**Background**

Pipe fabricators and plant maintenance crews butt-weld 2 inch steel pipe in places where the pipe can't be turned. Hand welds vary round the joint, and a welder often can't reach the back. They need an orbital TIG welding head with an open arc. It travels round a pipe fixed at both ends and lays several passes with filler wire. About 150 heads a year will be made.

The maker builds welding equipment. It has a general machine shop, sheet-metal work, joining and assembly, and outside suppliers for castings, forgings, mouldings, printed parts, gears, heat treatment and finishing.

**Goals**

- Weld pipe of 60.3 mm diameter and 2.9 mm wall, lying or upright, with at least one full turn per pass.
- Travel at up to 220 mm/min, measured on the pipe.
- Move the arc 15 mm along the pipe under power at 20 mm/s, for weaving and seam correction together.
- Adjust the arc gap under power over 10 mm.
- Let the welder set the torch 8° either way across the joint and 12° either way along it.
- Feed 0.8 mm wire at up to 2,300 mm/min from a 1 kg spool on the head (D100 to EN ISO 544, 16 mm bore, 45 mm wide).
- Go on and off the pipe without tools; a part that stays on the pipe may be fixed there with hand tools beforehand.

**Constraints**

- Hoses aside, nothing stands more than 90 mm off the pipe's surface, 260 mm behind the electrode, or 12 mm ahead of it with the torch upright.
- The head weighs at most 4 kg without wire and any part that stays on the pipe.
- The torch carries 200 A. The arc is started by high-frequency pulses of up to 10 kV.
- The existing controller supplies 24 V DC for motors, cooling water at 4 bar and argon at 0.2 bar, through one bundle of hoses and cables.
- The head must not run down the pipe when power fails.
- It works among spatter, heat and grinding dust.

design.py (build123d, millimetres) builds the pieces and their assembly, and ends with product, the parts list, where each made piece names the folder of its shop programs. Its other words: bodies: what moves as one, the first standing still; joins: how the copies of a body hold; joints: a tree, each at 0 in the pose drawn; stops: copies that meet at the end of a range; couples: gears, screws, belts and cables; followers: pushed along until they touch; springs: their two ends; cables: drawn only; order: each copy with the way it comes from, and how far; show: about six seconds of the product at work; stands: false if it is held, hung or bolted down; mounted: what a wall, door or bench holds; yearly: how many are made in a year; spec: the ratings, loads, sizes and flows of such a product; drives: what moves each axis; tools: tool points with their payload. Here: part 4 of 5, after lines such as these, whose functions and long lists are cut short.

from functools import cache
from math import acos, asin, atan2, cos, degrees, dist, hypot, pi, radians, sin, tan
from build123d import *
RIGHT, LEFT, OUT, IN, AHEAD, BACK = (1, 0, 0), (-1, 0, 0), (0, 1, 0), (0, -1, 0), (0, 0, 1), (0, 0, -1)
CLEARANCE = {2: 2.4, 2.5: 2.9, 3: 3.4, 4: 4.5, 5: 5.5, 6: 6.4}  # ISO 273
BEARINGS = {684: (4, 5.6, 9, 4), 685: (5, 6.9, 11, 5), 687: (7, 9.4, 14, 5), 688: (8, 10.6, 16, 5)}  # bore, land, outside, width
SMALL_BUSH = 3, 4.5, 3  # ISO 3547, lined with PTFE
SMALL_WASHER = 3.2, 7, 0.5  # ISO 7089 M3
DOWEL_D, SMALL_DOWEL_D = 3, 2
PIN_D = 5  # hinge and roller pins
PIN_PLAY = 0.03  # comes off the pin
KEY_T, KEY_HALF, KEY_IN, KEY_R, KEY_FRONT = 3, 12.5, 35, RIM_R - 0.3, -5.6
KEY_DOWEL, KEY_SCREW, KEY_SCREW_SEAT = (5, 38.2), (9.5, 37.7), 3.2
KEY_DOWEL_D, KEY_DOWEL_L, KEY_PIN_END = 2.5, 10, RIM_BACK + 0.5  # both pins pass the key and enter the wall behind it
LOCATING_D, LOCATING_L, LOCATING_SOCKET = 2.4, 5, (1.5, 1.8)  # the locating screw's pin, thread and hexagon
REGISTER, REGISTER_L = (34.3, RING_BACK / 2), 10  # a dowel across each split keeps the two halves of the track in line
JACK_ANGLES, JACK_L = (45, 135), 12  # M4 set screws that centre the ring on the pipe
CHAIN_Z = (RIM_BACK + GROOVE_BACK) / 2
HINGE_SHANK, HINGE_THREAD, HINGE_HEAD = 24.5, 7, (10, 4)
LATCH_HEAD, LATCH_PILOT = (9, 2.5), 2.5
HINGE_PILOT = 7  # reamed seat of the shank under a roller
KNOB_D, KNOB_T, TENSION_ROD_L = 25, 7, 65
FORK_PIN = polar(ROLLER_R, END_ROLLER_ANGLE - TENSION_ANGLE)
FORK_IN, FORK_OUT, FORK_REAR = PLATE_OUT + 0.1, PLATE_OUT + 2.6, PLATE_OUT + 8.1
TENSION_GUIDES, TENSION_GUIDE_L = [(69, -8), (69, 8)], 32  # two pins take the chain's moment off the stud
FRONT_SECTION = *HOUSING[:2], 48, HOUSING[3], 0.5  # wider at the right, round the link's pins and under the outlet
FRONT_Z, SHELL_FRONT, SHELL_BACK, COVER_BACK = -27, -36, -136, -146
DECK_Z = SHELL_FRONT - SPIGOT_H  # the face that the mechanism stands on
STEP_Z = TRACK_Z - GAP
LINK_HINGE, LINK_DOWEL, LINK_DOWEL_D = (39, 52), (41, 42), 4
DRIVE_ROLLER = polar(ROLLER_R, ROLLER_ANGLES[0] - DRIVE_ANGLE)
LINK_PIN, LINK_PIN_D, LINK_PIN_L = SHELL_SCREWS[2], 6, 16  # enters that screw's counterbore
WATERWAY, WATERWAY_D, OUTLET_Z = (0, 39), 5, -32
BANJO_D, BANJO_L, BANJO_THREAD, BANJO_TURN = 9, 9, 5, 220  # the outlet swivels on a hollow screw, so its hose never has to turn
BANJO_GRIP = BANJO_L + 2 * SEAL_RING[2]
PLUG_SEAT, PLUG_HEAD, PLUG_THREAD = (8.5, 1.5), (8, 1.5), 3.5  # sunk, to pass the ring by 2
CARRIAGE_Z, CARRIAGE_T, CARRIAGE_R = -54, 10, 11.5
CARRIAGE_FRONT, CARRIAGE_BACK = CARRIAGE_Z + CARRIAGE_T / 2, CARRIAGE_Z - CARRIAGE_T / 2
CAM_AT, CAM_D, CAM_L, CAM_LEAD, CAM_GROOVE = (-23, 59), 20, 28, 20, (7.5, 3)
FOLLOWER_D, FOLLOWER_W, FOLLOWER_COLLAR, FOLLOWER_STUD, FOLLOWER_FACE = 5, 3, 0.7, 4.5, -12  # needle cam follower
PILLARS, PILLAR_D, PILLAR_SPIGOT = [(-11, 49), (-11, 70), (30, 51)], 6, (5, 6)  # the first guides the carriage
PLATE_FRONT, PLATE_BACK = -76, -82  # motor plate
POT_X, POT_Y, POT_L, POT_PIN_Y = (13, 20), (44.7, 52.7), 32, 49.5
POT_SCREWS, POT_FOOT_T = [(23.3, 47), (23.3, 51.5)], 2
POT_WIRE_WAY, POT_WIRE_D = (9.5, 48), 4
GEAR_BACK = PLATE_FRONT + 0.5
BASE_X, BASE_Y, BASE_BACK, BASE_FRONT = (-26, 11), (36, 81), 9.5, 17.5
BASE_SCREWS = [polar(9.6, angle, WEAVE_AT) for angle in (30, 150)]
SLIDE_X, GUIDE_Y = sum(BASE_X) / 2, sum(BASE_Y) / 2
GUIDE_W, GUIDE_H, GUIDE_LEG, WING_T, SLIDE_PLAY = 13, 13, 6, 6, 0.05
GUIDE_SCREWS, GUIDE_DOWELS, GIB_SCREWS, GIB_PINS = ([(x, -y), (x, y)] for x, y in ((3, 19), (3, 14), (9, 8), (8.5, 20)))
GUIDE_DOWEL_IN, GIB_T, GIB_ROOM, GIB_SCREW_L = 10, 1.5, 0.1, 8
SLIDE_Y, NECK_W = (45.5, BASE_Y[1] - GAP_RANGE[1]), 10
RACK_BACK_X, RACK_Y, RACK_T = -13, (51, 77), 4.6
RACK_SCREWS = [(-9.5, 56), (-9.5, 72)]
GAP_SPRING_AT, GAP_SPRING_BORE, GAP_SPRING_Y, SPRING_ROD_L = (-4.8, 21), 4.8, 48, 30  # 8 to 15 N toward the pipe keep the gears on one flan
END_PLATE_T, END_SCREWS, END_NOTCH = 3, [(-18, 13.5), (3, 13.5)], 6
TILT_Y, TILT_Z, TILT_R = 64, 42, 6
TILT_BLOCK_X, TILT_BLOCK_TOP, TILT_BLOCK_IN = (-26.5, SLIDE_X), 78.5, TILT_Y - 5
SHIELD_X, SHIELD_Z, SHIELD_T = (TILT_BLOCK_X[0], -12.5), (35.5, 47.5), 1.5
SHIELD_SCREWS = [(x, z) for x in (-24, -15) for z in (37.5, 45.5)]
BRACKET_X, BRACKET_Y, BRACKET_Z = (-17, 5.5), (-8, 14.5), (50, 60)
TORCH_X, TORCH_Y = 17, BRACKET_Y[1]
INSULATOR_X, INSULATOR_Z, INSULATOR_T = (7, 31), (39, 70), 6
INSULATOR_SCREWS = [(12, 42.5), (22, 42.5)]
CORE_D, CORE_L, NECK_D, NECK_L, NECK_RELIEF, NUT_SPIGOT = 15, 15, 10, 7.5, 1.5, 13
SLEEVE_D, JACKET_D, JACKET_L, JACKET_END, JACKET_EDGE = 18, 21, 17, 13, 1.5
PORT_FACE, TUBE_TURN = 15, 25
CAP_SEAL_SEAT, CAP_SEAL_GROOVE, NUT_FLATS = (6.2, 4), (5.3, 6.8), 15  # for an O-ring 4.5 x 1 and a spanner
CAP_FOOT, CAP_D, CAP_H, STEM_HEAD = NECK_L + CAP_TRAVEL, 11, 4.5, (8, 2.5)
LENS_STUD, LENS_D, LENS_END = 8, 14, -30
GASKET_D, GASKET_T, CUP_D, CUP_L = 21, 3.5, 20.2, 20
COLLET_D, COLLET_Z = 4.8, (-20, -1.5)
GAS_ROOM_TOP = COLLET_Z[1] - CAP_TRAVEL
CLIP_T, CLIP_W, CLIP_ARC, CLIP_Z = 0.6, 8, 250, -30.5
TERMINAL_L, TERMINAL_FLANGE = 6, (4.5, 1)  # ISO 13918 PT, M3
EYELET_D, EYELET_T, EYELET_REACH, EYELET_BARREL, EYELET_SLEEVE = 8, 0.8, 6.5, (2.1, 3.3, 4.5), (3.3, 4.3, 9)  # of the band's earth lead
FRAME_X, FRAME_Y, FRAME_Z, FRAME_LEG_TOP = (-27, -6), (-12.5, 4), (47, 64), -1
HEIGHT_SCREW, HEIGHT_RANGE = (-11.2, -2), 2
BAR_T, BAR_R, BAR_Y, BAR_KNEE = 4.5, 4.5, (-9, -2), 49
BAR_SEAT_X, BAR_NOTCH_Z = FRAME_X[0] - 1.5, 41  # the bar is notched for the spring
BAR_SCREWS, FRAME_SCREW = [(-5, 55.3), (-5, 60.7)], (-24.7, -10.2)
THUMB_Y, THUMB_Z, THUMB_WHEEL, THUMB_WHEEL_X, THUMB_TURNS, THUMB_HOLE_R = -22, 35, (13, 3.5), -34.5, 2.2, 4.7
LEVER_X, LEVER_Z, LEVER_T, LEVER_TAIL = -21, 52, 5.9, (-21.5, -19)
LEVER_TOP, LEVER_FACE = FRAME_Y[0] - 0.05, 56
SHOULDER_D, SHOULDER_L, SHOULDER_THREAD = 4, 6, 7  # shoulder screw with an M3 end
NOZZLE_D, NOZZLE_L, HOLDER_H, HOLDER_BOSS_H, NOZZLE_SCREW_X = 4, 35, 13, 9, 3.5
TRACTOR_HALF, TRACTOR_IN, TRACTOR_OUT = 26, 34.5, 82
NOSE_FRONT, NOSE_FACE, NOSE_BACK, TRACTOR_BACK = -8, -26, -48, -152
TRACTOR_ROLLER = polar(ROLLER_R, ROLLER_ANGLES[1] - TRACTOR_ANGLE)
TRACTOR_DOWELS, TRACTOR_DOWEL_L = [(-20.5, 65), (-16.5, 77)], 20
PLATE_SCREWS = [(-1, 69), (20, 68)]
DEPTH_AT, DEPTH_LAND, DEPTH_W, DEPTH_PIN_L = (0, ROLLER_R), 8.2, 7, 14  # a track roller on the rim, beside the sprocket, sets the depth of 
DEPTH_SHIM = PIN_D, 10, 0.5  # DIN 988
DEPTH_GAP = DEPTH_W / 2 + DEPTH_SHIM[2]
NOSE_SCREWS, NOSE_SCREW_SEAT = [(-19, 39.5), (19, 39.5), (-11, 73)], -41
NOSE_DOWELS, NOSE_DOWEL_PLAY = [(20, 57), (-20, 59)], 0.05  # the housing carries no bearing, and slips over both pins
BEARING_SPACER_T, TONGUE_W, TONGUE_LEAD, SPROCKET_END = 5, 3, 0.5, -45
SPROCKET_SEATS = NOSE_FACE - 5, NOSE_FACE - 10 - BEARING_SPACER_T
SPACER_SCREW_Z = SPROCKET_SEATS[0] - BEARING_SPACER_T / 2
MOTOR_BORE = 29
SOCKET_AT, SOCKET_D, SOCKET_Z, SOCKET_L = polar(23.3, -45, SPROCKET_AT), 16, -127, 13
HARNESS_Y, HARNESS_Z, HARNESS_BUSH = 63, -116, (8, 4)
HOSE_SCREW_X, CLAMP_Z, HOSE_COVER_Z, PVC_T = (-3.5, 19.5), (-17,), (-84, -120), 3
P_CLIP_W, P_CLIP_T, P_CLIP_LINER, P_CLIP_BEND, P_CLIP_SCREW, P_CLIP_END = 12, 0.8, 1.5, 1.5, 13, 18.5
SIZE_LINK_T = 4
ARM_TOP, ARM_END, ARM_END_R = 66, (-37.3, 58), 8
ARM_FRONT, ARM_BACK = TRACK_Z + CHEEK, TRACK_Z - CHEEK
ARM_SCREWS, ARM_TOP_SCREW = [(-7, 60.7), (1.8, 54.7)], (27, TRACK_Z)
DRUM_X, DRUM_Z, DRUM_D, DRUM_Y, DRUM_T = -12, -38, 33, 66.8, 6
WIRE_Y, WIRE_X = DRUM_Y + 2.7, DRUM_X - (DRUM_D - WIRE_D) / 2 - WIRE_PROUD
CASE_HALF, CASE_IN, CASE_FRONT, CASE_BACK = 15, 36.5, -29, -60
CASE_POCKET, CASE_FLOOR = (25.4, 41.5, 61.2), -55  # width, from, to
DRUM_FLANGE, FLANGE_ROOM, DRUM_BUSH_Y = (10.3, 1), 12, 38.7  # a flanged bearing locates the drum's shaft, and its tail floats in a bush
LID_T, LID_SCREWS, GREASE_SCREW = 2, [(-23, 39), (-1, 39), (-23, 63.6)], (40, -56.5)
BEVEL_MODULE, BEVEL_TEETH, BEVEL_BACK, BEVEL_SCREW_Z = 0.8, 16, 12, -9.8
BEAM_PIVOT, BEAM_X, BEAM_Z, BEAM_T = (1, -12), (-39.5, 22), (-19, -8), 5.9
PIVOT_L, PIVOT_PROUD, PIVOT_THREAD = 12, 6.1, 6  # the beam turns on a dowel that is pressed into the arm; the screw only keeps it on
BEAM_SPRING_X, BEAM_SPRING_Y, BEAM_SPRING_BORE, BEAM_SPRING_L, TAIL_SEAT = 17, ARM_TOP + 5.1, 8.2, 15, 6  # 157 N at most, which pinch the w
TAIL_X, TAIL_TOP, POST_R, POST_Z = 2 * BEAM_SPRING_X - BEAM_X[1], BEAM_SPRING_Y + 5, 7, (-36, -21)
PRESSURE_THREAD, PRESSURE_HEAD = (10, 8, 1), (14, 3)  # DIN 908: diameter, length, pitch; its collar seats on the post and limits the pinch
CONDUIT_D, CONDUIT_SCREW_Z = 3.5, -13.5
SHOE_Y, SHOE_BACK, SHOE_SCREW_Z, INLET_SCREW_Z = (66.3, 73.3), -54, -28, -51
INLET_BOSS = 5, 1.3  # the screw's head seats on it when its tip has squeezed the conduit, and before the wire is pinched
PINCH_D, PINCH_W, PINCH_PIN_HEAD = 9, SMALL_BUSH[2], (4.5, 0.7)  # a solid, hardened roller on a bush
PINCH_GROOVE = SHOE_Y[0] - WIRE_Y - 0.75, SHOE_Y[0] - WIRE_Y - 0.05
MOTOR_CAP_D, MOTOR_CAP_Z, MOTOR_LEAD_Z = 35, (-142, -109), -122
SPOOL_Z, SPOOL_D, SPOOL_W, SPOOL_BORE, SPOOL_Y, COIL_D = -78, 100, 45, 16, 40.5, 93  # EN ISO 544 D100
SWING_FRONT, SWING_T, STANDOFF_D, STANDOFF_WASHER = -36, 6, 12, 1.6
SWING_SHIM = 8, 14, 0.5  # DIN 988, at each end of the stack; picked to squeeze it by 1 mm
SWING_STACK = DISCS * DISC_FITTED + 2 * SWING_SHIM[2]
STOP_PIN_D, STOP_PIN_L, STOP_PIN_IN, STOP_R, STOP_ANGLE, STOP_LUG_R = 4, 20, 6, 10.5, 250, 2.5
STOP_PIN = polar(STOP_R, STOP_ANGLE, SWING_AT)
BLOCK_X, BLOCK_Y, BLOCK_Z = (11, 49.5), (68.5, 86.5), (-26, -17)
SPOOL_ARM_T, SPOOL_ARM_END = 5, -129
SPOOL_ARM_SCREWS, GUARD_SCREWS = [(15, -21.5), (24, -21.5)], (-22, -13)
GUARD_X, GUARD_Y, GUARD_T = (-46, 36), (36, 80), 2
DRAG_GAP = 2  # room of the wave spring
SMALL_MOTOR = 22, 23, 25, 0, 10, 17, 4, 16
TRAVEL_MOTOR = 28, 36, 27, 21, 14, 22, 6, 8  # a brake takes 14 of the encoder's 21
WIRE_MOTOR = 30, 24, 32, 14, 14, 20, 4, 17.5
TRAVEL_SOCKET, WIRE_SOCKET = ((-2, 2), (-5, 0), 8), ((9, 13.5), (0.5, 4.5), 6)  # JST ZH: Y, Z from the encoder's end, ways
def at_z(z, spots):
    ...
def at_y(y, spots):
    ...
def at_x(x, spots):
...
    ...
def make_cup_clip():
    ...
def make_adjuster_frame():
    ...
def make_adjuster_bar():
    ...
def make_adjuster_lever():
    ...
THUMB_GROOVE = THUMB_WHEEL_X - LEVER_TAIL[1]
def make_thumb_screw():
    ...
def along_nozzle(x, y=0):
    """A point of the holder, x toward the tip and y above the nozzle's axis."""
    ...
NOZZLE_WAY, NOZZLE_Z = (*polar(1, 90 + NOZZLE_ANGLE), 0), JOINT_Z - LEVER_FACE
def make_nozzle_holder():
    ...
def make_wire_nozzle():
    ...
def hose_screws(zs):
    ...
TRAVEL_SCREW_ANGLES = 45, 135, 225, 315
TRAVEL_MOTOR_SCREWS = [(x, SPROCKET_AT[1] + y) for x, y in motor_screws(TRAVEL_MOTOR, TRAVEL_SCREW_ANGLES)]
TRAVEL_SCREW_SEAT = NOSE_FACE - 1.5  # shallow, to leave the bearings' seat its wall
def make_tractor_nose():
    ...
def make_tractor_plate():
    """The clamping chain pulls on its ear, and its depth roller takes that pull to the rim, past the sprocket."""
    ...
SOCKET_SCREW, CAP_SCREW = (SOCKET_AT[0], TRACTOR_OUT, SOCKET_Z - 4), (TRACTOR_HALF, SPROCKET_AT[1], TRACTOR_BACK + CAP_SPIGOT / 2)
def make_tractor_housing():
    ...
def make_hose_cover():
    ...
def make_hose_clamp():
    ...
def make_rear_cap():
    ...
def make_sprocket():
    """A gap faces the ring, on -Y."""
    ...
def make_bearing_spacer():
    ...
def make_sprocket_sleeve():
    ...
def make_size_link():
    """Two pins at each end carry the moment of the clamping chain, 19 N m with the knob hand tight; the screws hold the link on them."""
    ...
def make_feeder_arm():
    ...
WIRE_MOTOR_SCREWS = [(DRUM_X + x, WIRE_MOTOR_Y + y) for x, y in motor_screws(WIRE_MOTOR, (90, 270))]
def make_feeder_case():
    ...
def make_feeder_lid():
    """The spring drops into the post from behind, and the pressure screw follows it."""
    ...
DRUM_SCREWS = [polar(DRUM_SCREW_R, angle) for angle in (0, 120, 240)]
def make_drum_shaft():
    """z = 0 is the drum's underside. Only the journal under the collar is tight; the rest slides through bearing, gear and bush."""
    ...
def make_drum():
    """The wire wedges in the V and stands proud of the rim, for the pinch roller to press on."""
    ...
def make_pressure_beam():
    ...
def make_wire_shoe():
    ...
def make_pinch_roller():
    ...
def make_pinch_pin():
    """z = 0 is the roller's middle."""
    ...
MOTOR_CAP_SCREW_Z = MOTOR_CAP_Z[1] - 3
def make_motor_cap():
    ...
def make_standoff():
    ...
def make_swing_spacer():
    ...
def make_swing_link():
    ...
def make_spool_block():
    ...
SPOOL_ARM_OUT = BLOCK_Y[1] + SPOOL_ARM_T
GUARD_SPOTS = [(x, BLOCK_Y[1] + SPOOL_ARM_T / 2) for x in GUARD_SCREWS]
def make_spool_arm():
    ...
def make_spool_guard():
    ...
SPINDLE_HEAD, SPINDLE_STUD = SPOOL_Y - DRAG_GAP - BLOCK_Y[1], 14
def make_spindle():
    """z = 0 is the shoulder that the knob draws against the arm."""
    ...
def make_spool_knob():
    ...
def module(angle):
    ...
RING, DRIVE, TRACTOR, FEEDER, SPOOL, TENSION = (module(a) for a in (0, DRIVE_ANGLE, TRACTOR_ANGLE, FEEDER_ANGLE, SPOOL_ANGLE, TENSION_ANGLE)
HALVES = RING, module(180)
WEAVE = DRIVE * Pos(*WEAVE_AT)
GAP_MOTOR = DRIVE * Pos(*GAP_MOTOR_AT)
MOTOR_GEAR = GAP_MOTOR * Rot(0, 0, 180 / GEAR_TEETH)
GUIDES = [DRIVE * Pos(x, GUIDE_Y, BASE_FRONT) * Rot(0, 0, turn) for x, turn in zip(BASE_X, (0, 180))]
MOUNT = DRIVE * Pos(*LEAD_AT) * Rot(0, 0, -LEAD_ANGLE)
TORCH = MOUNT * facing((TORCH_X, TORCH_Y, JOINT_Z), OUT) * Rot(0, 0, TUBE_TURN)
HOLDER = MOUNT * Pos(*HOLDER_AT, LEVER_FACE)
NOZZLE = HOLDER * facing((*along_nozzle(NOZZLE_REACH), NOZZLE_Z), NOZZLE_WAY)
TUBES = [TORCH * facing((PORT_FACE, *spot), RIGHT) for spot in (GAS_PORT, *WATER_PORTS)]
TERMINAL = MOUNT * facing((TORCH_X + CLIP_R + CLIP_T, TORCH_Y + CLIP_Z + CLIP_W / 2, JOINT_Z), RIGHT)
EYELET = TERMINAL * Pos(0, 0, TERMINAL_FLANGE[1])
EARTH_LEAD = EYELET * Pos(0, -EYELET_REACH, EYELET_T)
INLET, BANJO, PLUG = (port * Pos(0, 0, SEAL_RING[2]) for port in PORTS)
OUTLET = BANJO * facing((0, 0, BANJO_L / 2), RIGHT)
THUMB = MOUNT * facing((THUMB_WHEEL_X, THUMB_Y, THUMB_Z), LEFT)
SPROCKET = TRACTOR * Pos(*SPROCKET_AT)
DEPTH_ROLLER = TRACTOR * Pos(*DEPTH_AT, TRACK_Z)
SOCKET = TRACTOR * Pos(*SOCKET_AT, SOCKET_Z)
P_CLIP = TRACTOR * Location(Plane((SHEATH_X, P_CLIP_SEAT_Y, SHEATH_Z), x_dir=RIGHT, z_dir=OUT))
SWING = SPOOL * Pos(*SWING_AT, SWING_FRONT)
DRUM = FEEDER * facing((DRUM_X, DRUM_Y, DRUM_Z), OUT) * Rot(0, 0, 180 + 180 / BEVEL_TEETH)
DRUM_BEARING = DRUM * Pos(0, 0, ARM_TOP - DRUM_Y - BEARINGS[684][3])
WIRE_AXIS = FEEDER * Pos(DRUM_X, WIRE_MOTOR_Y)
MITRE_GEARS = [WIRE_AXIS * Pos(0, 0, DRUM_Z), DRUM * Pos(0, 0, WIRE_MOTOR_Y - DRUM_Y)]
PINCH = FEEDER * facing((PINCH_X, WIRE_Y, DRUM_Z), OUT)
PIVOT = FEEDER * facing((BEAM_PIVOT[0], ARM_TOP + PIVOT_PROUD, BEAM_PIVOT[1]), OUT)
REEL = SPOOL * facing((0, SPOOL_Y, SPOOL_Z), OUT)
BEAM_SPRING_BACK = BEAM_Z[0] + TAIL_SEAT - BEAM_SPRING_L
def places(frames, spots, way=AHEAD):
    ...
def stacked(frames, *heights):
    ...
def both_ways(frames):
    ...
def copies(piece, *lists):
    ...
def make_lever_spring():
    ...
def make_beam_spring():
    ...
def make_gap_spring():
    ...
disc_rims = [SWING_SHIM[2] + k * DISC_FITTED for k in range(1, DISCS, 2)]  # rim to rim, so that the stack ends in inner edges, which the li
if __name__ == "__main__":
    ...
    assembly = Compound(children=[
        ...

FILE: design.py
        *copies(make_pillar(), places(DRIVE, at_z(DECK_Z, PILLARS))),  # Pillar
        DRIVE * potentiometer(),  # Potentiometer
        DRIVE * facing((POT_X[0] - 6, POT_PIN_Y, CARRIAGE_Z), RIGHT) * dowel(2.95, 11),  # Potentiometer wiper
        *copies(cap_screw(2, 6), places(DRIVE, at_z(DECK_Z - POT_FOOT_T, POT_SCREWS), BACK)),  # Potentiometer screw
        DRIVE * make_motor_plate(),  # Motor plate
        DRIVE * Pos(*POT_WIRE_WAY, PLATE_BACK) * ring(POT_WIRE_D - 1, POT_WIRE_D - 0.05, PLATE_FRONT - PLATE_BACK),  # Lead bush
        *copies(cap_screw(3, 12), places(DRIVE, at_z(PLATE_BACK, PILLARS), BACK)),  # Pillar screw
        DRIVE * Pos(*CAM_AT, PLATE_BACK) * gear_motor(SMALL_MOTOR, (0, 180)),  # Weave motor
        DRIVE * Pos(*CAM_AT, PLATE_BACK) * motor_shaft(SMALL_MOTOR),  # Weave motor shaft
        GAP_MOTOR * Pos(0, 0, PLATE_BACK) * gear_motor(SMALL_MOTOR, (0, 180)),  # Gap motor
        MOTOR_GEAR * Pos(0, 0, PLATE_BACK) * motor_shaft(SMALL_MOTOR),  # Gap motor shaft
        *copies(cap_screw(2.5, 6), places(DRIVE, at_z(PLATE_FRONT - MOTOR_SCREW_SEAT, SMALL_MOTOR_SCREWS))),  # Motor screw
        MOTOR_GEAR * Pos(0, 0, GEAR_BACK) * make_motor_gear(),  # Motor gear
        MOTOR_GEAR * facing((0, 4.5, GEAR_BACK + GEAR_SCREW_Z), OUT) * set_screw(2.5, 3),  # Gear set screw
        WEAVE * Pos(0, 0, GEAR_BACK) * make_spline_gear(),  # Spline gear
        WEAVE * Pos(0, 0, GEAR_BACK) * make_spline_hub(),  # Spline hub
        WEAVE * Pos(0, 0, PLATE_FRONT - 5) * outer_ring(688),  # Gear bearing outer
        WEAVE * Pos(0, 0, PLATE_FRONT - 5) * inner_ring(688),  # Gear bearing inner
        WEAVE * make_spline_shaft(),  # Spline shaft
        WEAVE * Pos(0, 0, PINION_BACK) * make_slide_pinion(),  # Slide pinion
        WEAVE * Pos(0, 0, PINION_BACK - 5) * outer_ring(685),  # Pinion bearing outer
        WEAVE * Pos(0, 0, PINION_BACK - 5) * inner_ring(685),  # Pinion bearing inner
        WEAVE * Pos(0, 0, CARRIAGE_BACK) * ring(5, 7, 5),  # Spline bush
        WEAVE * Pos(0, 0, CARRIAGE_BACK - 0.8) * e_clip(4),  # Spline clip

        DRIVE * make_slide_base(),  # Slide base
        *copies(cap_screw(2.5, 8), places(DRIVE, at_z(BASE_FRONT - 3, BASE_SCREWS))),  # Base screw
        *copies(make_slide_guide(), GUIDES),  # Slide guide
        *copies(cap_screw(2.5, 20), places(GUIDES, at_z(GUIDE_H, GUIDE_SCREWS))),  # Guide screw
        *copies(dowel(SMALL_DOWEL_D, 16), places(GUIDES, at_z(GUIDE_DOWEL_IN - 16, GUIDE_DOWELS))),  # Guide dowel
        *copies(make_gib(), stacked(GUIDES, WING_T)),  # Gib
        *copies(dowel(SMALL_DOWEL_D, 6), places(GUIDES, at_z(WING_T + 0.3, GIB_PINS))),  # Gib pin
        *copies(gib_screw(), places(GUIDES, at_z(WING_T + GIB_T + GIB_SCREW_L, GIB_SCREWS))),  # Gib screw
        *copies(hexagon_nut(4, 7, 2), places(GUIDES, at_z(GUIDE_H, GIB_SCREWS))),  # Gib nut
        DRIVE * make_end_plate(),  # End plate
        *copies(sunk_screw(3, 8), places(DRIVE, at_y(BASE_Y[1] + END_PLATE_T, END_SCREWS), OUT)),  # End plate screw
        *copies(dowel(DOWEL_D, SPRING_ROD_L), places(DRIVE, at_y(BASE_Y[1] + END_PLATE_T, [GAP_SPRING_AT]), IN)),  # Spring rod
        *copies(make_gap_spring(), places(DRIVE, at_y(GAP_SPRING_Y, [GAP_SPRING_AT]), OUT)),  # Gap spring
        DRIVE * make_slide(),  # Slide
        DRIVE * make_rack(),  # Rack
        *copies(sunk_screw(2.5, 8), places(DRIVE, at_z(BASE_FRONT - RACK_T, RACK_SCREWS), BACK)),  # Rack screw

        DRIVE * make_tilt_block(),  # Tilt block
        DRIVE * make_spatter_shield(),  # Spatter shield
        *copies(cap_screw(2, 4), places(DRIVE, at_y(TILT_BLOCK_IN - SHIELD_T, SHIELD_SCREWS), IN)),  # Shield screw
        DRIVE * facing((SLIDE_X + NECK_W / 2, TILT_Y, TILT_Z), RIGHT) * ring(4.3, 9, 0.8),  # Tilt washer
        DRIVE * facing((SLIDE_X + NECK_W / 2 + 0.8, TILT_Y, TILT_Z), RIGHT) * cap_screw(4, 16),  # Tilt screw
        MOUNT * make_lead_bracket(),  # Lead bracket
        MOUNT * Pos(0, 0, BRACKET_Z[1]) * ring(4.3, 9, 0.8),  # Lead washer
        MOUNT * Pos(0, 0, BRACKET_Z[1] + 0.8) * cap_screw(4, 16),  # Lead screw
        MOUNT * make_insulator(),  # Insulator
        *copies(sunk_screw(3, 10), places(MOUNT, at_y(TORCH_Y + INSULATOR_T, INSULATOR_SCREWS), OUT)),  # Insulator screw
        TORCH * make_torch_core(),  # Torch core
        TORCH * make_torch_sleeve(),  # Torch sleeve
        TUBES[0] * make_torch_tube(),  # Torch tube
        TUBES[1] * make_long_torch_tube(),  # Long torch tube
        TUBES[2] * make_power_tube(),  # Power tube
        TORCH * torch_boot(),  # Torch boot
        TORCH * boot_tie(),  # Boot tie
        TORCH * make_torch_jacket(),  # Torch jacket
        TORCH * make_torch_nut(),  # Torch nut
        TORCH * make_cap_stem(),  # Cap stem
        TORCH * Pos(0, 0, CAP_FOOT) * make_back_cap(),  # Back cap
        TORCH * Pos(0, 0, sum(CAP_SEAL_GROOVE) / 2) * o_ring(4.5),  # Cap seal
        TORCH * gas_lens(),  # Gas lens
        TORCH * Pos(0, 0, -JACKET_L - GASKET_T) * ring(LENS_D + 0.1, GASKET_D, GASKET_T),  # Cup gasket
        TORCH * gas_cup(),  # Gas cup
        TORCH * collet(),  # Collet
        TORCH * electrode(),  # Electrode
        TORCH * Pos(0, 0, CLIP_Z) * Rot(0, 0, -CLIP_ARC / 2 - TUBE_TURN) * make_cup_clip(),  # Cup clip
        TERMINAL * weld_stud(),  # Clip terminal
        EYELET * ring_terminal(),  # Ring terminal
        EARTH_LEAD * ring(*EYELET_SLEEVE),  # Terminal sleeve
        EYELET * Pos(0, 0, EYELET_T) * ring(*SMALL_WASHER),  # Terminal washer
        EYELET * Pos(0, 0, EYELET_T + SMALL_WASHER[2]) * hexagon_nut(3, 5.5, 2.4),  # Terminal nut

        MOUNT * make_adjuster_frame(),  # Adjuster frame
        MOUNT * Pos(*FRAME_SCREW, LEVER_FACE) * cap_screw(2, 4),  # Frame screw
        MOUNT * Pos(*HEIGHT_SCREW, FRAME_Z[1]) * ring(4.3, 9, 0.8),  # Height washer
        MOUNT * Pos(*HEIGHT_SCREW, FRAME_Z[1] + 0.8) * cap_screw(4, 12),  # Height screw
        MOUNT * make_adjuster_bar(),  # Adjuster bar
        *copies(cap_screw(2.5, 6), places(MOUNT, at_x(FRAME_X[0] - BAR_T + 2.5, BAR_SCREWS), LEFT)),  # Bar screw
        MOUNT * make_adjuster_lever(),  # Adjuster lever
        MOUNT * facing((LEVER_X, FRAME_Y[0], LEVER_Z), IN) * shoulder_screw(),  # Lever pivot
        THUMB * make_thumb_screw(),  # Thumb screw
        THUMB * Pos(0, 0, THUMB_GROOVE - 0.6) * e_clip(2.3),  # Thumb clip
        MOUNT * facing((BAR_SEAT_X, THUMB_Y, THUMB_Z), RIGHT) * make_lever_spring(),  # Lever spring
        HOLDER * make_nozzle_holder(),  # Nozzle holder
        HOLDER * Pos(0, 0, HOLDER_H - 3) * cap_screw(3, 14),  # Holder screw
        NOZZLE * make_wire_nozzle(),  # Wire nozzle
        HOLDER * Pos(*along_nozzle(NOZZLE_SCREW_X), NOZZLE_Z + NOZZLE_D / 2 + 3) * set_screw(2.5, 3),  # Nozzle set screw

        TRACTOR * make_tractor_nose(),  # Tractor nose
        TRACTOR * make_tractor_plate(),  # Tractor plate
        DEPTH_ROLLER * track_roller(),  # Depth roller
        DEPTH_ROLLER * Pos(0, 0, -DEPTH_W / 2) * ring(PIN_D, DEPTH_LAND, DEPTH_W),  # Depth roller inner
        *copies(ring(*DEPTH_SHIM), stacked(DEPTH_ROLLER, -DEPTH_GAP, DEPTH_W / 2)),  # Depth shim
        TRACTOR * Pos(*DEPTH_AT, -DEPTH_PIN_L) * dowel(PIN_D, DEPTH_PIN_L),  # Depth pin
        TRACTOR * make_tractor_housing(),  # Tractor housing
        *copies(cap_screw(3, 10), places(TRACTOR, at_z(-4, PLATE_SCREWS))),  # Plate screw
        *copies(cap_screw(3, 14), places(TRACTOR, at_z(NOSE_SCREW_SEAT, NOSE_SCREWS))),  # Nose screw
        *copies(dowel(DOWEL_D, 12), places(TRACTOR, at_z(NOSE_BACK - 6, NOSE_DOWELS))),  # Nose dowel
        SPROCKET * Pos(0, 0, NOSE_BACK) * gear_motor(TRAVEL_MOTOR, TRAVEL_SCREW_ANGLES, TRAVEL_SOCKET),  # Travel motor
        SPROCKET * Pos(0, 0, NOSE_BACK) * motor_shaft(TRAVEL_MOTOR, tongue=True),  # Travel motor shaft
        *copies(button_screw(2.5, 25), places(TRACTOR, at_z(TRAVEL_SCREW_SEAT, TRAVEL_MOTOR_SCREWS))),  # Travel motor screw
        SPROCKET * Pos(0, 0, CHAIN_Z) * make_sprocket(),  # Sprocket
        *copies(outer_ring(688), stacked(SPROCKET, *SPROCKET_SEATS)),  # Sprocket bearing outer
        *copies(inner_ring(688), stacked(SPROCKET, *SPROCKET_SEATS)),  # Sprocket bearing inner
        SPROCKET * Pos(0, 0, SPROCKET_SEATS[0] - BEARING_SPACER_T) * make_bearing_spacer(),  # Bearing spacer
        SPROCKET * Pos(0, 0, SPROCKET_SEATS[0] - BEARING_SPACER_T) * make_sprocket_sleeve(),  # Sprocket sleeve
        SPROCKET * facing((0, -(BEARINGS[688][2] - PIN_PLAY) / 2 - 6, SPACER_SCREW_Z), IN) * set_screw(3, 6),  # Spacer set screw
        SOCKET * control_socket(),  # Control socket
        SOCKET * control_plug(),  # Control plug
        TRACTOR * facing((SOCKET_AT[0], SOCKET_AT[1] + SOCKET_D / 2 + 5.95, SOCKET_SCREW[2]), OUT) * set_screw(3, 6),  # Socket set screw
        TRACTOR * facing((-TRACTOR_HALF, HARNESS_Y, HARNESS_Z), LEFT) * harness_bush(),  # Harness bush
        SPROCKET * Pos(0, 0, TRACTOR_BACK) * make_rear_cap(),  # Rear cap
        TRACTOR * facing((MOTOR_BORE / 2 + 9.95, *CAP_SCREW[1:]), RIGHT) * set_screw(3, 10),  # Cap set screw
        TRACTOR * make_hose_cover(),  # Hose cover
        TRACTOR * make_hose_clamp(),  # Hose clamp
        *copies(button_screw(3, 8), places(TRACTOR, at_y(TRACTOR_OUT + PVC_T, hose_screws(HOSE_COVER_Z) + hose_screws(CLAMP_Z)), OUT)),  # Hose screw
        P_CLIP * p_clip_band(),  # Sheath clip
        P_CLIP * p_clip_liner(),  # Clip liner
        P_CLIP * Pos(P_CLIP_SCREW, 0, 2 * P_CLIP_T + 0.2) * cap_screw(5, 8),  # Clip screw
        DRIVE * make_size_link(),  # Size link
        DRIVE * Pos(*LINK_PIN, SIZE_LINK_T - LINK_PIN_L) * dowel(LINK_PIN_D, LINK_PIN_L),  # Link pin
        DRIVE * Pos(*LINK_DOWEL, SIZE_LINK_T - LINK_PIN_L) * dowel(LINK_PIN_D, LINK_PIN_L),  # Link dowel
        *copies(dowel(LINK_DOWEL_D, TRACTOR_DOWEL_L), places(TRACTOR, at_z(SIZE_LINK_T - TRACTOR_DOWEL_L, TRACTOR_DOWELS))),  # Tractor dowel

        FEEDER * make_feeder_arm(),  # Feeder arm
        FEEDER * make_feeder_case(),  # Feeder case
        FEEDER * make_feeder_lid(),  # Feeder lid
        *copies(cap_screw(3, 25), places(FEEDER, at_z(ARM_FRONT, ARM_SCREWS))),  # Arm screw
        *copies(button_screw(4, 6), places(FEEDER, at_y(ARM_TOP, [ARM_TOP_SCREW]), OUT)),  # Arm top screw
        *copies(button_screw(2.5, 8), places(FEEDER, at_z(CASE_FRONT + LID_T, LID_SCREWS))),  # Lid screw
        FEEDER * facing((DRUM_X - CASE_HALF, *GREASE_SCREW), LEFT) * button_screw(2.5, 4),  # Case screw
        WIRE_AXIS * Pos(0, 0, CASE_BACK) * gear_motor(WIRE_MOTOR, (90, 270), WIRE_SOCKET),  # Wire motor
        WIRE_AXIS * Pos(0, 0, CASE_BACK) * motor_shaft(WIRE_MOTOR),  # Wire motor shaft
        *copies(cap_screw(2.5, 8), places(FEEDER, at_z(CASE_FLOOR, WIRE_MOTOR_SCREWS))),  # Wire motor screw
        WIRE_AXIS * make_motor_cap(),  # Motor cap
        WIRE_AXIS * facing((0, -MOTOR_CAP_D / 2, MOTOR_CAP_SCREW_Z), IN) * set_screw(2.5, 2.5),  # Motor cap set screw
        *copies(mitre_gear(), MITRE_GEARS),  # Mitre gear
        *copies(set_screw(2.5, 3), places(MITRE_GEARS, [(0, 4.5, BEVEL_SCREW_Z)], OUT)),  # Mitre set screw
        DRUM * make_drum_shaft(),  # Drum shaft
        DRUM * make_drum(),  # Drum
        *copies(button_screw(2.5, 6), places(DRUM, at_z(DRUM_T, DRUM_SCREWS))),  # Drum screw
        DRUM_BEARING * flanged_outer_ring(),  # Drum bearing outer
        DRUM_BEARING * inner_ring(684),  # Drum bearing inner
        DRUM * Pos(0, 0, DRUM_BUSH_Y - DRUM_Y) * ring(*SMALL_BUSH),  # Drum bush
        FEEDER * make_pressure_beam(),  # Pressure beam
        PIVOT * tapped_dowel(),  # Beam pivot
        PIVOT * ring(*SMALL_WASHER),  # Pivot washer
        PIVOT * Pos(0, 0, SMALL_WASHER[2]) * cap_screw(3, 5),  # Pivot screw
        FEEDER * Pos(BEAM_SPRING_X, BEAM_SPRING_Y, BEAM_SPRING_BACK) * make_beam_spring(),  # Beam spring
        FEEDER * facing((BEAM_SPRING_X, BEAM_SPRING_Y, POST_Z[0]), BACK) * pressure_screw(),  # Pressure screw
        FEEDER * make_wire_shoe(),  # Wire shoe
        FEEDER * facing((BEAM_X[0], WIRE_Y, SHOE_SCREW_Z), LEFT) * cap_screw(2.5, 10),  # Shoe screw
        FEEDER * facing((WIRE_X, SHOE_Y[1] + INLET_BOSS[1], INLET_SCREW_Z), OUT) * cap_screw(2, 4),  # Inlet screw
        FEEDER * facing((WIRE_X - CONDUIT_D / 2 - 8, WIRE_Y, CONDUIT_SCREW_Z), LEFT) * set_screw(2.5, 8),  # Conduit set screw
        PINCH * make_pinch_pin(),  # Pinch pin
        PINCH * Pos(0, 0, PINCH_GROOVE[0]) * e_clip(2.3),  # Pinch clip
        PINCH * make_pinch_roller(),  # Pinch roller
        PINCH * Pos(0, 0, -PINCH_W / 2) * ring(*SMALL_BUSH),  # Pinch bush

        FEEDER * Pos(*ARM_END, SWING_FRONT + STANDOFF_WASHER) * make_standoff(),  # Standoff
        FEEDER * Pos(*ARM_END, SWING_FRONT) * ring(CLEARANCE[6], STANDOFF_D, STANDOFF_WASHER),  # Standoff washer
        FEEDER * Pos(*ARM_END, ARM_FRONT) * sunk_screw(6, 45),  # Standoff screw
        SPOOL * make_swing_link(),  # Swing link
        SWING * Pos(0, 0, SWING_STACK) * make_swing_spacer(),  # Swing spacer
        *copies(disc_spring(), both_ways(stacked(SWING, *disc_rims))),  # Swing spring
        *copies(ring(*SWING_SHIM), stacked(SWING, 0, SWING_STACK - SWING_SHIM[2])),  # Swing shim
        SWING * swing_screw(),  # Swing screw
        SPOOL * Pos(*STOP_PIN, BLOCK_Z[0] + STOP_PIN_IN - STOP_PIN_L) * dowel(STOP_PIN_D, STOP_PIN_L),  # Stop pin
        SPOOL * make_spool_block(),  # Spool block
        SPOOL * make_spool_arm(),  # Spool arm
        *copies(button_screw(3, 12), places(SPOOL, at_y(SPOOL_ARM_OUT, SPOOL_ARM_SCREWS), OUT)),  # Spool arm screw
        SPOOL * make_spool_guard(),  # Spool guard
        *copies(button_screw(2.5, 6), places(SPOOL, at_z(SPOOL_ARM_END - GUARD_T, GUARD_SPOTS), BACK)),  # Guard screw
        REEL * Pos(0, 0, BLOCK_Y[1] - SPOOL_Y) * make_spindle(),  # Spindle
        REEL * Pos(0, 0, SPOOL_ARM_OUT - SPOOL_Y) * make_spool_knob(),  # Spool knob
        REEL * Pos(0, 0, -DRAG_GAP) * ring(17, 23, DRAG_GAP),  # Drag spring
        REEL * Pos(0, 0, SPOOL_W) * ring(SPOOL_BORE, 22, BLOCK_Y[1] - SPOOL_Y - SPOOL_W),  # Drag washer
        REEL * spool(),  # Spool
        REEL * wire_coil(),  # Wire coil
    ])


# ---------------------------------------------------------------- The product

ALUMINIUM, STAINLESS, SHEET, CHROME_STEEL, ALLOY, BRASS = "aluminium 6061-T6", "stainless steel 303", "stainless steel 304", "stainless steel 420", "alloy steel 42CrMo4", "brass C360"
BLACK, STEEL = "black anodised", "stainless steel"


def point(frame, spot=(0, 0, 0)):
    return [round(v, 4) for v in (frame * Pos(*spot)).position]


def heading(frame, way):
    return [round(v, 6) for v in ((frame * Pos(*way)).position - frame.position).normalized()]


def named(text):
    """Copies from a list such as "Cam, Pillar*3, Roller-2, Roller sleeve-3..4"."""
    names = []
    for item in text.split(", "):
        piece, _, count = item.partition("*")
        piece, _, numbers = piece.partition("-")
        first, _, last = (numbers or f"1..{count or 1}").partition("..")
        names += [f"{piece}-{k}" for k in range(int(first), int(last or first) + 1)]
    return names


def made(material, finish, names, **more):
    return {name: {"folder": name.lower().replace(" ", "_"), "material": material, "finish": finish, **more} for name in names.split(", ")}


def bought(what, names, **more):
    return {name: {"bought": what, **more} for name in names.split(", ")}


def black_screws(what, names):
    return bought(what, names, finish="blackened steel")


def hard_dowels(d, length, names, finish="ground steel"):
    return bought(f"hardened dowel pin {d} m6 x {length}, steel, ISO 8734", names, material="hardened steel, 60 HRC", finish=finish, grams=round(0.00616 * d * d * length, 2))


def motor_unit(name, what, sizes, angles, grams):
    holes = [thread(False, 2.5, (x, y, 0), (x, y, -5)) for x, y in motor_screws(sizes, angles)]
    return bought(what, name, material="steel", finish="stainless steel", grams=grams, threads=holes) | bought(what, name + " shaft", material=CHROME_STEEL, finish=STEEL, grams=2)


def hinge_thread(spot, top, plain):
    return thread(False, 4, (*spot, top - plain), (*spot, top - plain - HINGE_THREAD - 0.5))


pieces = (
    made(ALUMINIUM, BLACK, "Drive shell, Drive cover, Tractor plate, Tractor housing, Tension yoke, Feeder arm, Feeder case, Feeder lid, Motor cap, Standoff, Spool block, Spool arm, Tension knob")
    | made(ALUMINIUM, BLACK, "Drive front", threads=[hinge_thread(DRIVE_ROLLER, STEP_Z, HINGE_PILOT), hinge_thread(LINK_HINGE, 0, HINGE_PILOT - STEP_Z), thread(False, 5, (*WATERWAY, FRONT_Z - PLUG_SEAT[1]), (*WATERWAY, FRONT_Z - 6)), thread(False, 5, (FRONT_SECTION[2], WATERWAY[1], OUTLET_Z), (FRONT_SECTION[2] - 7, WATERWAY[1], OUTLET_Z))])
    | made(ALUMINIUM, BLACK, "Tractor nose", threads=[hinge_thread(TRACTOR_ROLLER, STEP_Z, HINGE_PILOT)])
    | made(ALUMINIUM, "aluminium", "Motor plate, Carriage, Wiper cap, Size link")
    | made(ALUMINIUM, "dark grey anodised", "Pressure beam")
    | made(ALUMINIUM, "aluminium", "Spindle", threads=[thread(True, 6, SPOOL_ARM_T + 1.5, SPINDLE_STUD)])
    | made(ALUMINIUM, "aluminium", "Spool knob", threads=[thread(False, 6, 0, 9.8)])
    | made(SHEET, STEEL, "Lock plate, Lock link, Chain plate, End plate, Spatter shield")
    | made(CHROME_STEEL, STEEL, "Ring key, Hinge pin, Pinch pin")  # these and the ring from stock that is quenched and tempered to 30 HRC
    | made(CHROME_STEEL, STEEL, "Ring half", threads=[thread(False, 3, *[(*both_ends(KEY_DOWEL)[1], z) for z in (0, KEY_FRONT)])])
    | made(CHROME_STEEL, STEEL, "Locating screw", threads=[thread(True, 3, 0, LOCATING_L)])
    | made(SHEET, "blackened steel", "Swing link")
    | made(STAINLESS, STEEL, "Roller sleeve, Link spacer, Roller cap, Roller pin, Lock bush, Lock spacer, Bearing spacer, Sprocket sleeve, Swing spacer")
    | made(STAINLESS, STEEL, "Weave shaft, Pillar, Spline shaft, Slide base, Slide guide, Tilt block, Lead bracket, Adjuster frame, Adjuster lever, Nozzle holder, Wire nozzle, Drum shaft")
    | made(CHROME_STEEL, STEEL, "Hinge screw", threads=[thread(True, 4, -HINGE_SHANK - 1.5, -HINGE_SHANK - HINGE_THREAD)])
    | made(CHROME_STEEL, STEEL, "Latch screw", threads=[thread(True, 4, -LATCH_SHANK - 1.5, -LATCH_SHANK - LATCH_THREAD)])
    | made(STAINLESS, STEEL, "Tension fork", threads=[thread(False, 4, (*FORK_PIN, -FORK_IN - LATCH_PILOT - 1), (*FORK_PIN, -FORK_REAR))])
    | made(STAINLESS, STEEL, "Adjuster bar", threads=[thread(False, 3, (FRAME_X[0] - BAR_T, THUMB_Y, THUMB_Z), (BAR_SEAT_X, THUMB_Y, THUMB_Z))])
    | made(STAINLESS, STEEL, "Thumb screw", threads=[thread(True, 3, -2, THUMB_GROOVE - 1.8)])
    | made(CHROME_STEEL, STEEL, "Roller, Drum, Pinch roller")
    | made("bearing steel 100Cr6", "ground steel", "Follower tyre")
    | made(ALLOY, "steel", "Sprocket, Cam, Slide, Rack, Slide pinion")
    | made(BRASS, "brass", "Spline gear, Motor gear, Torch sleeve, Torch tube, Long torch tube, Power tube")
    | made(BRASS, "brass", "Cap stem", threads=[thread(True, 6, COLLET_Z[1], CAP_SEAL_GROOVE[0])])
    | made("phosphor bronze", "bronze", "Spline hub, Gib")
    | made("copper", "copper", "Torch core", threads=[thread(True, NECK_D, NECK_RELIEF, NECK_L, 1), thread(False, 6, NECK_L - CAP_SEAL_SEAT[1], GAS_ROOM_TOP + 0.2)])
    | made("phenolic laminate", "black plastic", "Torch jacket, Back cap")
    | made("phenolic laminate", "black plastic", "Torch nut", threads=[thread(False, NECK_D, NECK_RELIEF, NECK_L, 1)])
    | made("phenolic laminate", "#c3c9a0 plastic", "Insulator")
    | made("phenolic laminate", "#c9b25a plastic", "Wire shoe")
    | made("stainless spring steel 301", STEEL, "Cup clip", flexible=True)
    | made("spring steel", "steel", "Lever spring, Beam spring, Gap spring")  # coils, drawn as tubes at their fitted length
    | made("PVC", "dark grey plastic", "Hose cover, Hose clamp, Rear cap")
    | made("aluminium 5052-H32", BLACK, "Spool guard")
    | made("FR4", "green", "Junction board")
    | bought("pipe 60.3 x 2.9, EN 10217-7, two lengths tacked at the joint", "Pipe", material="stainless steel 304", finish=STEEL, prop=True)
    | bought("roller chain 04C-1, cut to 19 pitches, inner links at both ends", "Drive chain", material="steel", finish="steel", grams=17)
    | bought("hardened pin 2.31 x 14 of roller chain 04C-2", "Chain anchor", material="hardened steel, 60 HRC", finish="ground steel", grams=0.46)
    | black_screws("ISO4762 M2x4", "Inlet screw, Frame screw, Shield screw") | black_screws("ISO4762 M2x6", "Board screw, Potentiometer screw")
    | black_screws("ISO4762 M2.5x5", "Key screw") | black_screws("ISO4762 M2.5x6", "Motor screw, Bar screw") | black_screws("ISO4762 M2.5x8", "Wiper screw, Base screw, Wire motor screw")
    | black_screws("ISO4762 M2.5x10", "Shoe screw") | black_screws("ISO4762 M2.5x20", "Guide screw")
    | black_screws("ISO4762 M3x5", "Pivot screw") | black_screws("ISO4762 M3x10", "Plate screw") | black_screws("ISO4762 M3x12", "Shell screw, Cover screw, Pillar screw")
    | black_screws("ISO4762 M3x14", "Nose screw, Holder screw") | black_screws("ISO4762 M3x25", "Arm screw")
    | black_screws("ISO4762 M4x12", "Height screw") | bought("ISO4762 M4x16", "Tilt screw, Lead screw", finish=STEEL) | black_screws("ISO4762 M5x8", "Clip screw")
    | bought("ISO7380 M2.5x4", "Case screw", finish=STEEL) | bought("ISO7380 M2.5x6", "Drum screw, Guard screw", finish=STEEL) | bought("ISO7380 M2.5x8", "Lid screw", finish=STEEL)
    | black_screws("ISO7380 M2.5x25", "Travel motor screw") | black_screws("ISO7380 M3x8", "Hose screw") | black_screws("ISO7380 M3x12", "Spool arm screw") | black_screws("ISO7380 M4x6", "Arm top screw")
    | bought("ISO10642 M2.5x8", "Rack screw") | bought("ISO10642 M3x8", "End plate screw") | bought("ISO10642 M3x10", "Insulator screw")
    | black_screws("ISO10642 M6x45", "Standoff screw")
    | black_screws("ISO4026 M2.5x3", "Gear set screw, Mitre set screw, Nozzle set screw") | black_screws("ISO4026 M2.5x2.5", "Motor cap set screw") | black_screws("ISO4026 M2.5x8", "Conduit set screw")
    | black_screws("ISO4026 M3x4", "Cam set screw, Ear set screw") | black_screws("ISO4026 M3x5", "Carriage set screw")
    | black_screws("ISO4026 M3x6", "Lug set screw, Socket set screw, Spacer set screw") | black_screws("ISO4026 M3x8", "Knob set screw")
    | black_screws("ISO4026 M3x10", "Cap set screw") | black_screws("ISO4026 M4x12", "Ring set screw")
    | bought("slotted set screw M4 x 8, ISO 4766, stainless", "Gib screw", material="stainless steel 303", finish=STEEL, grams=0.6, threads=[thread(True, 4, 0, -GIB_SCREW_L)])
    | bought("screw plug DIN908 M10x1, steel, hexagon socket 5", "Pressure screw", material="mild steel S235", finish="blackened steel", grams=7.3, threads=[thread(True, PRESSURE_THREAD[0], -1.5, -PRESSURE_THREAD[1], PRESSURE_THREAD[2])])
    | bought("hardened dowel pin 5 m6 x 12, tapped M3, DIN 7979", "Beam pivot", material="hardened steel, 60 HRC", finish="ground steel", grams=1.5, threads=[thread(False, 3, 0, -PIVOT_THREAD)])
    | bought("low-head shoulder screw 8 x 16, M6, 12.9", "Swing screw", material="alloy steel", finish="blackened steel", grams=10, threads=[thread(True, 6, -1, -SWING_T - 1)])
    | bought("disc spring DIN 2093 A, 16 x 8.2 x 0.9, 1010 N", "Swing spring", material="spring steel", finish="steel", grams=1.05)
    | bought("shim ring 8 x 14 x 0.5, steel, DIN 988", "Swing shim", material="hardened spring steel", finish="steel", grams=0.41)
    | bought("shoulder screw 4 x 6, M3, 12.9", "Lever pivot", material="alloy steel", finish="blackened steel", grams=1.7, threads=[thread(True, 3, -1.5, -SHOULDER_THREAD)])
    | bought("threaded stud M6 x 65, class 12.9", "Tension rod", material="alloy steel", finish="steel", grams=12, threads=[thread(True, 6, 0, -TENSION_ROD_L)])
    | bought("ISO4035 M4", "Gib nut") | bought("ISO4032 M3", "Terminal nut", finish=STEEL) | bought("ISO7089 M3", "Pivot washer, Terminal washer") | bought("ISO7089 M4", "Tilt washer, Lead washer, Height washer") | bought("ISO7089 M6", "Standoff washer")
    | bought("ISO2338 2x6", "Gib pin") | bought("ISO2338 2x16", "Guide dowel") | bought("ISO2338 3x30", "Spring rod") | bought("ISO2338 4x20", "Stop pin") | bought("ISO2338 3x12", "Nose dowel")
    | hard_dowels(KEY_DOWEL_D, KEY_DOWEL_L, "Key dowel") | hard_dowels(DOWEL_D, REGISTER_L, "Ring dowel") | hard_dowels(PIN_D, TENSION_GUIDE_L, "Tension guide")
    | hard_dowels(LINK_DOWEL_D, TRACTOR_DOWEL_L, "Tractor dowel") | hard_dowels(LINK_PIN_D, LINK_PIN_L, "Link pin, Link dowel") | hard_dowels(PIN_D, DEPTH_PIN_L, "Depth pin", "blackened steel")
    | bought("needle cam follower 5 x 3, stud M2.5", "Follower", material="bearing steel 100Cr6", finish="ground steel", grams=0.4, threads=[thread(True, 2.5, 0, -FOLLOWER_STUD)])
    | bought("needle cam follower 5 x 3, stud M2.5", "Follower roller", material="bearing steel 100Cr6", finish="ground steel", grams=0.35)
    | bought("DIN6799 4", "Pin clip, Spline clip") | bought("DIN6799 2.3", "Thumb clip, Pinch clip") | bought("ORING 6x1", "Water seal") | bought("ORING 4.5x1", "Cap seal")  # EPDM in the water, FKM in the torch
    | bought("crest-to-crest wave spring 17 x 23, free length 6, 15 N at 2", "Drag spring", material="spring steel", finish="blackened steel", grams=1.1)  # drawn as a ring
    | bought("BEARING 684", "Cam bearing outer, Cam bearing inner")
    | bought("flanged ball bearing F684ZZ, 4 x 9 x 4, flange 10.3 x 1", "Drum bearing outer", material="bearing steel 100Cr6", finish="ground steel", grams=0.8)
    | bought("flanged ball bearing F684ZZ, 4 x 9 x 4, flange 10.3 x 1", "Drum bearing inner", material="bearing steel 100Cr6", finish="ground steel", grams=0.35)
    | bought("BEARING 685", "Pinion bearing outer, Pinion bearing inner")
    | bought("track roller bearing LR50/5-2RSR, 5 x 17 x 7, 950 N static", "Depth roller", material="bearing steel 100Cr6", finish="ground steel", grams=7.5)
    | bought("track roller bearing LR50/5-2RSR, 5 x 17 x 7, 950 N static", "Depth roller inner", material="bearing steel 100Cr6", finish="ground steel", grams=1.8)
    | bought("shim ring 5 x 10 x 0.5, steel, DIN 988", "Depth shim", material="steel strip, cold rolled", finish="steel", grams=0.23)
    | bought("ball bearing 687-2RS, 7 x 14 x 5", "Roller bearing outer", material="bearing steel 100Cr6", finish="ground steel", grams=2.1)
    | bought("ball bearing 687-2RS, 7 x 14 x 5", "Roller bearing inner", material="bearing steel 100Cr6", finish="ground steel", grams=0.9)
    | bought("BEARING 688", "Gear bearing outer, Gear bearing inner, Sprocket bearing outer, Sprocket bearing inner, Lock bearing outer, Lock bearing inner")
    | bought("wrapped composite bush 16 x 18 x 10", "Weave bush", material="bronze and PTFE", finish="bronze", grams=4)
    | bought("wrapped composite bush 5 x 7 x 5", "Spline bush", material="bronze and PTFE", finish="bronze", grams=0.7)
    | bought("wrapped composite bush 3 x 4.5 x 3", "Drum bush, Pinch bush", material="bronze and PTFE", finish="bronze", grams=0.2)
    | bought("polymer plain bush 6 x 7 x 10", "Carriage bush", material="PA6 with PTFE", finish="dark grey plastic", grams=0.15)
    | bought("felt ring 16 x 20 x 2", "Wiper", material="felt", finish="grey felt", grams=0.1)
    | bought("PTFE washer 16 x 22 x 1", "Drag washer", material="PTFE", finish="black plastic", grams=0.4)
    | bought("rubber grommet for an 8 mm hole, 8 x 5, 1.5 mm panel", "Grommet", material="rubber", finish="black rubber", grams=0.35, flexible=True)
    | bought("rubber cable bush for an 8 mm hole, gripping a 3.5 mm cable", "Harness bush", material="rubber", finish="black rubber", grams=0.3)
    | bought("P-clip 12 mm, band 12 wide, rubber-lined steel, M5", "Sheath clip", material="steel", finish="zinc steel", grams=5.6)
    | bought("P-clip 12 mm, band 12 wide, rubber-lined steel, M5", "Clip liner", material="rubber", finish="black rubber", grams=1.3, flexible=True)
    | bought("cable tie 2.5 x 100, nylon, 80 N", "Cable tie", material="pa66", finish="natural white nylon", grams=0.15, flexible=True)
    | bought("nylon cable bush 3 x 4 x 6", "Lead bush", material="PA6", finish="white plastic", grams=0.04)
    | bought("flat sealing ring 5 x 8 x 0.5, polyamide, for M5", "Sealing ring", material="PA6", finish="natural white nylon", grams=0.02)
    | bought("crimp ferrule for a 5 x 7 hose, brass", "Power ferrule", material="brass", finish="brass", grams=0.2)
    | bought("crimp ferrule for a 4 x 6 hose, brass", "Water ferrule", material="brass", finish="brass", grams=0.2)
    | bought("crimp ferrule for a 3 x 5 hose, brass", "Gas ferrule", material="brass", finish="brass", grams=0.15)
    | bought("blanking plug M5 x 3.5, low slotted head, brass", "Water plug", material="brass", finish="brass", grams=1.1, threads=[thread(True, 5, 0, -PLUG_THREAD)])
    | bought("hose barb fitting M5, hose 4 mm, straight, brass", "Water inlet", material="brass", finish="brass", grams=3.4, threads=[thread(True, 5, 0, -4.5)])
    | bought("banjo ring M5 with a barb for hose 4 mm, brass", "Water outlet", material="brass", finish="brass", grams=3.7)
    | bought("hollow banjo screw M5, slotted, brass", "Outlet screw", material="brass", finish="brass", grams=3, threads=[thread(True, 5, 2 - BANJO_GRIP, -BANJO_GRIP - BANJO_THREAD)])
    | bought("ball lock pin 6 x 25, button handle, stainless", "Lock pin", material="stainless steel 304", finish=STEEL, grams=15)
    | bought("ball lock pin 6 x 25, button handle, stainless", "Lock detent", flexible=True, material="stainless spring steel 301", finish=STEEL, grams=0.1)
    | bought("ball lock pin 6 x 25, button handle, stainless", "Lock handle", material="aluminium", finish="dark grey paint", grams=2)
    | bought("linear potentiometer 18 mm, 5k, conductive plastic, 5 V", "Potentiometer", material="PBT", finish="black plastic", grams=5)
    | bought("linear potentiometer 18 mm, 5k, conductive plastic, 5 V", "Potentiometer wiper", material="PBT", finish="grey plastic", grams=0.2)
    | bought("push-pull connector pair, 18 pins, 30 V, 2 A", "Control socket", material="brass", finish="nickel", grams=9)
    | bought("push-pull connector pair, 18 pins, 30 V, 2 A", "Control plug", material="brass", finish="nickel", grams=14)
    | bought("mitre gear, module 0.8, 16 teeth, bore 4, hardened steel", "Mitre gear", material="steel", finish="steel", grams=4.5, threads=[thread(False, 2.5, (0, 5, BEVEL_SCREW_Z), (0, 1.5, BEVEL_SCREW_Z))])
    | motor_unit("Travel motor", "planetary gear motor 28 x 84 mm, tongued shaft 6 x 8, 24 V, 0.3 A, 1000:1, 6 rpm, 2.2 N m, 3.3 N m peak, spring-closed brake 24 V, 10 mN m on the motor's shaft, encoder, 8-way socket", TRAVEL_MOTOR, TRAVEL_SCREW_ANGLES, 215)
    | motor_unit("Weave motor", "planetary gear motor 22 x 48 mm, shaft 4 x 16 in ball bearings, 24 V, 0.25 A, 84:1, 90 rpm, 0.25 N m, 0.4 N m peak", SMALL_MOTOR, (0, 180), 75)
    | motor_unit("Gap motor", "planetary gear motor 22 x 48 mm, shaft 4 x 16 in ball bearings, 24 V, 0.1 A, 370:1, 22 rpm, 0.3 N m, 0.45 N m peak", SMALL_MOTOR, (0, 180), 80)
    | motor_unit("Wire motor", "planetary gear motor 30 x 70 mm, shaft 4 x 17.5 in ball bearings, 24 V, 0.3 A, 250:1, 28 rpm, 0.6 N m, 1 N m peak, encoder, 6-way socket", WIRE_MOTOR, (90, 270), 190)
    | bought("TIG gas lens for a 2.4 mm electrode", "Gas lens", material="brass", finish="brass", grams=14, threads=[thread(True, LENS_STUD, -CORE_L, 6 - CORE_L, 1), thread(True, LENS_D, -JACKET_L, LENS_END, 1)])
    | bought("TIG gas cup, alumina, 20 x 20", "Gas cup", material="alumina ceramic", finish="#ece7d8 ceramic", grams=11, threads=[thread(False, LENS_D, -JACKET_L - GASKET_T, LENS_END, 1)])
    | bought("TIG cup gasket", "Cup gasket", material="silicone", finish="#c8641e rubber", grams=1)
    | bought("silicone insulating sleeve 14 x 16, cut to 27", "Torch boot", material="silicone", finish="#f0eee8 rubber", grams=1.6)
    | bought("stainless tie wire 0.6 mm", "Boot tie", material="stainless steel 304", finish=STEEL, grams=0.15, flexible=True)
    | bought("weld stud M3 x 6, ISO 13918 PT, stainless A2", "Clip terminal", material="stainless steel 304", finish=STEEL, grams=0.35, threads=[thread(True, 3, 2, TERMINAL_L)])
    | bought("crimp ring terminal M3, right-angled, 0.5-1.5 mm2, with silicone sleeve", "Ring terminal", material="copper, tinned", finish="tin", grams=0.6)
    | bought("crimp ring terminal M3, right-angled, 0.5-1.5 mm2, with silicone sleeve", "Terminal sleeve", material="silicone", finish="black rubber", grams=0.07)
    | bought("TIG collet for a 2.4 mm electrode, slit", "Collet", flexible=True, material="copper", finish="copper", grams=1.4)
    | bought("tungsten electrode WC20, 2.4 x 50, ISO 6848", "Electrode", material="tungsten", finish="grey steel", grams=4)
    | bought("welding wire 0.8 mm, 1 kg on a D100 spool", "Spool", material="PS", finish="black plastic", grams=70)
    | bought("welding wire 0.8 mm, 1 kg on a D100 spool", "Wire coil", material="steel", finish="copper", grams=1000)
)


def put(names, frame=None, way=AHEAD, travel=40):
    step = {"put": [names] if names[0] == "@" else named(names)}
    return step | ({"from": heading(frame, way), "travel": travel} if frame else {})


def put_along(names, *moves):
    return put(names) | {"path": [[length * v for v in heading(frame, way)] for frame, way, length in moves]}


def group(name, *steps):
    return {"group": name, "steps": list(steps)}


def bearing(name, number=1):
    return f"{name} bearing outer-{number}, {name} bearing inner-{number}"


def roller_groups(k):
    """Each sleeve is pressed into its bearing first, so that no press works through the balls and nothing lies loose."""
    ends = [(2 * k - 1, BACK), (2 * k, AHEAD)]
    sleeved = [group(f"bearing {n}", put(bearing("Roller", n)), put(f"Roller sleeve-{n}" if k < 5 else f"Link spacer-{n - 8}", RING, way, 10)) for n, way in ends]
    return [*sleeved, group(f"roller {k}", put(f"Roller-{k}"), *[put(f"@bearing {n}", RING, way, 10) for n, way in ends])]


def ring_group(k):
    half = HALVES[k - 1]
    return group(f"ring half {k}", put(f"Ring half-{k}"), put(f"Ring dowel-{k}", half, LEFT, 10), put(f"Ring key-{k}", half, LEFT, 20), put(f"Key dowel-{k}", RING, AHEAD, 15), put(f"Key screw-{2 * k - 1}", RING, AHEAD, 15),
                 put(f"Drive chain-{k}") | {"in_place": "wound"}, put(f"Chain anchor-{2 * k - 1}..{2 * k}", RING, BACK, 20))


RING_SCREW_ANGLES = [turn + angle for turn in (0, 180) for angle in JACK_ANGLES]
order = [
    *ring_group(1)["steps"], ring_group(2), put("@ring half 2", RING, LEFT, 20), put("Locating screw*2", RING, AHEAD, 15), put("Key screw-2, Key screw-4", RING, AHEAD, 15),
    *[put(f"Ring set screw-{k + 1}", module(angle), OUT, 20) for k, angle in enumerate(RING_SCREW_ANGLES)],
    *[step for k in range(1, 6) for step in roller_groups(k)],
    group("weave shaft", put("Weave shaft"), put(bearing("Pinion"), DRIVE, AHEAD, 10), put("Spline bush", DRIVE, BACK, 10)),
    group("spline shaft", put("Spline shaft"), put("Slide pinion", DRIVE, AHEAD, 10)),
    group("cam", put("Cam"), put(bearing("Cam"), DRIVE, AHEAD, 10)),
    group("carriage", put("Carriage"), put("Carriage bush", DRIVE, AHEAD, 12), put("Follower, Follower roller", DRIVE, LEFT, 12), put("Follower tyre", DRIVE, LEFT, 6), put("@cam", DRIVE, LEFT, 20)),
    group("motor plate", put("Motor plate"), put("Lead bush", DRIVE, AHEAD, 10), put(bearing("Gear"), DRIVE, AHEAD, 10), put("Weave motor, Weave motor shaft", DRIVE, BACK, 25), put("Gap motor, Gap motor shaft", DRIVE, BACK, 25),
          put("Motor screw*4", DRIVE, AHEAD, 12), put("Spline hub", DRIVE, AHEAD, 12), put("Spline gear", DRIVE, AHEAD, 12), put("Motor gear", DRIVE, AHEAD, 15), put("Gear set screw", MOTOR_GEAR, OUT, 8)),
    group("drive cover", put("Drive cover"), put("Grommet*2", DRIVE, BACK, 10), put("Junction board", DRIVE, AHEAD, 15), put("Board screw*2", DRIVE, AHEAD, 15), put("Cable tie*2") | {"in_place": "tied"},
          put("Sealing ring-1", DRIVE, BACK, 5), put("Water inlet", DRIVE, BACK, 10), put("Water ferrule-1", INLET, AHEAD, 12)),
    group("shell", put("Drive shell"), put("Water seal-1", DRIVE, AHEAD, 5), put("Water seal-2", DRIVE, BACK, 5)),
    group("slide", put("Slide"), put("Rack", DRIVE, BACK, 10), put("Rack screw*2", DRIVE, BACK, 12)),
    *[group(f"guide {k}", put(f"Slide guide-{k}"), put(f"Gib pin-{2 * k - 1}..{2 * k}", DRIVE, AHEAD, 10)) for k in (1, 2)],
    group("end plate", put("End plate"), put("Spring rod", DRIVE, IN, 8)),
    group("sprocket", put("Sprocket"), put(bearing("Sprocket", 1), TRACTOR, BACK, 22), put("Sprocket sleeve", TRACTOR, BACK, 16), put("Bearing spacer", TRACTOR, BACK, 16), put(bearing("Sprocket", 2), TRACTOR, BACK, 12)),
    group("tractor plate", put("Tractor plate"), put("Depth shim*2", TRACTOR, IN, 20), put("Depth roller, Depth roller inner", TRACTOR, IN, 25), put("Depth pin", TRACTOR, AHEAD, 16)),
    group("tractor", put("Tractor nose"), put("Travel motor, Travel motor shaft", TRACTOR, BACK, 15), put("Travel motor screw*4", TRACTOR, AHEAD, 50),
          put("@sprocket", TRACTOR, AHEAD, 45), put("Spacer set screw", TRACTOR, IN, 10),
          put("Nose dowel*2", TRACTOR, BACK, 10), put("Tractor housing", TRACTOR, BACK, 95), put("Nose screw*3", TRACTOR, AHEAD, 55),
          put("Control socket, Control plug", TRACTOR, BACK, 30), put("Socket set screw", TRACTOR, OUT, 10), put("Harness bush", TRACTOR, LEFT, 8), put("Rear cap", TRACTOR, BACK, 12), put("Cap set screw", TRACTOR, RIGHT, 15),
          put("Tractor dowel*2", TRACTOR, AHEAD, 15), put("@tractor plate", TRACTOR, AHEAD, 20), put("Plate screw*2", TRACTOR, AHEAD, 18), put("Hose cover, Hose clamp", TRACTOR, OUT, 10), put("Hose screw*6", TRACTOR, OUT, 12),
          put("Sheath clip, Clip liner", TRACTOR, OUT, 25), put("Clip screw", TRACTOR, OUT, 20)),
    group("size link", put("Size link"), put("Link pin", DRIVE, BACK, 10)),
    group("outlet", put("Water outlet"), put("Water ferrule-2", OUTLET, AHEAD, 12)),
